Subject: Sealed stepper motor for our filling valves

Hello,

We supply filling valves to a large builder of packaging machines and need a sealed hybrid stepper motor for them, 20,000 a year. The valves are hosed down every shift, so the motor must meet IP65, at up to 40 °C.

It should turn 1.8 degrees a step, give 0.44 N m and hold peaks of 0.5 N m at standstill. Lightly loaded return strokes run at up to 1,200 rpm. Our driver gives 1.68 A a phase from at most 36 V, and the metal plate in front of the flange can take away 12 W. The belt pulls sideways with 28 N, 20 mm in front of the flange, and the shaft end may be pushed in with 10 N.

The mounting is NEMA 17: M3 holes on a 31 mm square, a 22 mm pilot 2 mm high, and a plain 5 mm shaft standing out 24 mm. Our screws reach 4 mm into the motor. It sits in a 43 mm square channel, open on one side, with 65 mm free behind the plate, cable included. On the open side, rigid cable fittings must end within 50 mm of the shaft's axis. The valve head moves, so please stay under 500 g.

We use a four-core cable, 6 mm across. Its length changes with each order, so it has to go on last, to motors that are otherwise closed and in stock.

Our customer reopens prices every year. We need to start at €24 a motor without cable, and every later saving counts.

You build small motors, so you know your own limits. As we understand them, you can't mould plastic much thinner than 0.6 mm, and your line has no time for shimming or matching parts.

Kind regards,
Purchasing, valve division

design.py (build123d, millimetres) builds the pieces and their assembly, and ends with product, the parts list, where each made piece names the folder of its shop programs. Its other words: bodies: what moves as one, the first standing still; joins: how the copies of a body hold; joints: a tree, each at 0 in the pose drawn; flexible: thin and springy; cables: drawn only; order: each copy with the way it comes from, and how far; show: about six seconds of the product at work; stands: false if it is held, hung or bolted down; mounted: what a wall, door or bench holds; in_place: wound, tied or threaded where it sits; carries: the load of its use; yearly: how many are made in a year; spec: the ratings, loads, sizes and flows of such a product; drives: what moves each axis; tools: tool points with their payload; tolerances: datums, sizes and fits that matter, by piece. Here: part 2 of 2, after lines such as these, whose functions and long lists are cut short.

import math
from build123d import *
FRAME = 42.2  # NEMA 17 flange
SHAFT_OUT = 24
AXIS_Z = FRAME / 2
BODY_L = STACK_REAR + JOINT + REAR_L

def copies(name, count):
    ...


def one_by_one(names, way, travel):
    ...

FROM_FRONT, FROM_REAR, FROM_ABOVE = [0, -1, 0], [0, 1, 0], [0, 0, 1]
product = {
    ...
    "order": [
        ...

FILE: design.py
        # each core goes on from its own end, over its own knurl only, clocked by dowels in its two holes; the front one is pressed to a depth stop.
        # The cores are then ground on the shaft, which runs on its journals, and given the same film
        {"group": "rotor", "steps": [
            {"put": ["Shaft-1"]}, {"put": ["@front core"], "from": FROM_FRONT, "travel": 50},
            *one_by_one(["Magnet-1", "@rear core", "Rotor spacer-2"], FROM_REAR, 25),
            {"put": ["Rotor spacer-1"], "from": FROM_FRONT, "travel": 38},
            {"put": ["Bearing inner ring-1", "Bearing outer ring-1"], "from": FROM_FRONT, "travel": 36},
            {"put": ["Bearing inner ring-2", "Bearing outer ring-2"], "from": FROM_REAR, "travel": 10}]},
        {"group": "front", "steps": [{"put": ["Front cap-1"]}, {"put": ["Shaft seal-1"], "from": FROM_FRONT, "travel": 8}, {"put": ["Gasket-1"], "from": FROM_REAR, "travel": 5}]},
        # the rear cap lies on its back; grease keeps the spring in its bore, and a film of sealant each gasket in its channel
        {"put": ["Rear cap-1"]},
        *one_by_one(["Wave spring-1", "Gasket-2", "@stator"], FROM_FRONT, 14),
        # the magnet is still blank, and is magnetised in the closed motor
        {"put": ["@rotor"], "from": FROM_FRONT, "travel": 45},
        # the front cap finds its key and its spigot, and is held down on the spring while the screws go in
        {"put": ["@front"], "from": FROM_FRONT, "travel": 40},
        *[{"put": [f"Screw seal ring-{k}", f"Screw seal lip-{k}"], "from": FROM_REAR, "travel": 10} for k in range(1, 5)],
        {"put": copies("Tie screw", 4), "from": FROM_REAR, "travel": 55},
        # the sign goes on the degreased coat once the closed motor is magnetised and tested
        {"put": ["Hot-surface sign-1"], "from": FROM_ABOVE, "travel": 10},
        # the lead comes with its plug crimped on, and is plugged in through the open port; the gland slides down the cable, and its nut is tightened last
        {"put": ["Plug-1", "Cable-1"], "from": FROM_ABOVE, "travel": 15},
        {"put": ["Gland O-ring-1"], "from": FROM_ABOVE, "travel": 25},
        {"put": ["Gland body-1", "Gland insert-1", "Gland seal-1", "Gland nut-1"], "from": FROM_ABOVE, "travel": 30},
    ],
    "show": [*[{"move": {"shaft": 1.8 * k}, "seconds": 0.25} for k in (1, 2, 3)], {"move": {"shaft": 90}, "seconds": 0.6}, {"move": {"shaft": 180}, "seconds": 0.6},
             {"move": {"shaft": 1260}, "seconds": 2.2, "steady": True}, {"move": {"shaft": 0}, "seconds": 2}],
    "carries": [{"on": ["Shaft-1"], "newtons": 28}],
    "stands": False,
    "mounted": ["Front cap-1"],
    "spec": {"size": [FRAME, SHAFT_OUT + BODY_L, None], "grams": 410, "volts": 36, "watts": 12, "ip": 65, "mates": [["Front cap-1", "NEMA 17"]],
             "loads": [{"on": "Shaft-1", "newtons": 28, "way": [0, 0, -1], "at": [0, -20, AXIS_Z]}, {"on": "Shaft-1", "newtons": 10, "way": FROM_REAR, "at": [0, -SHAFT_OUT, AXIS_Z]},
                       {"joint": "shaft", "newton_metres": 0.5}]},
}
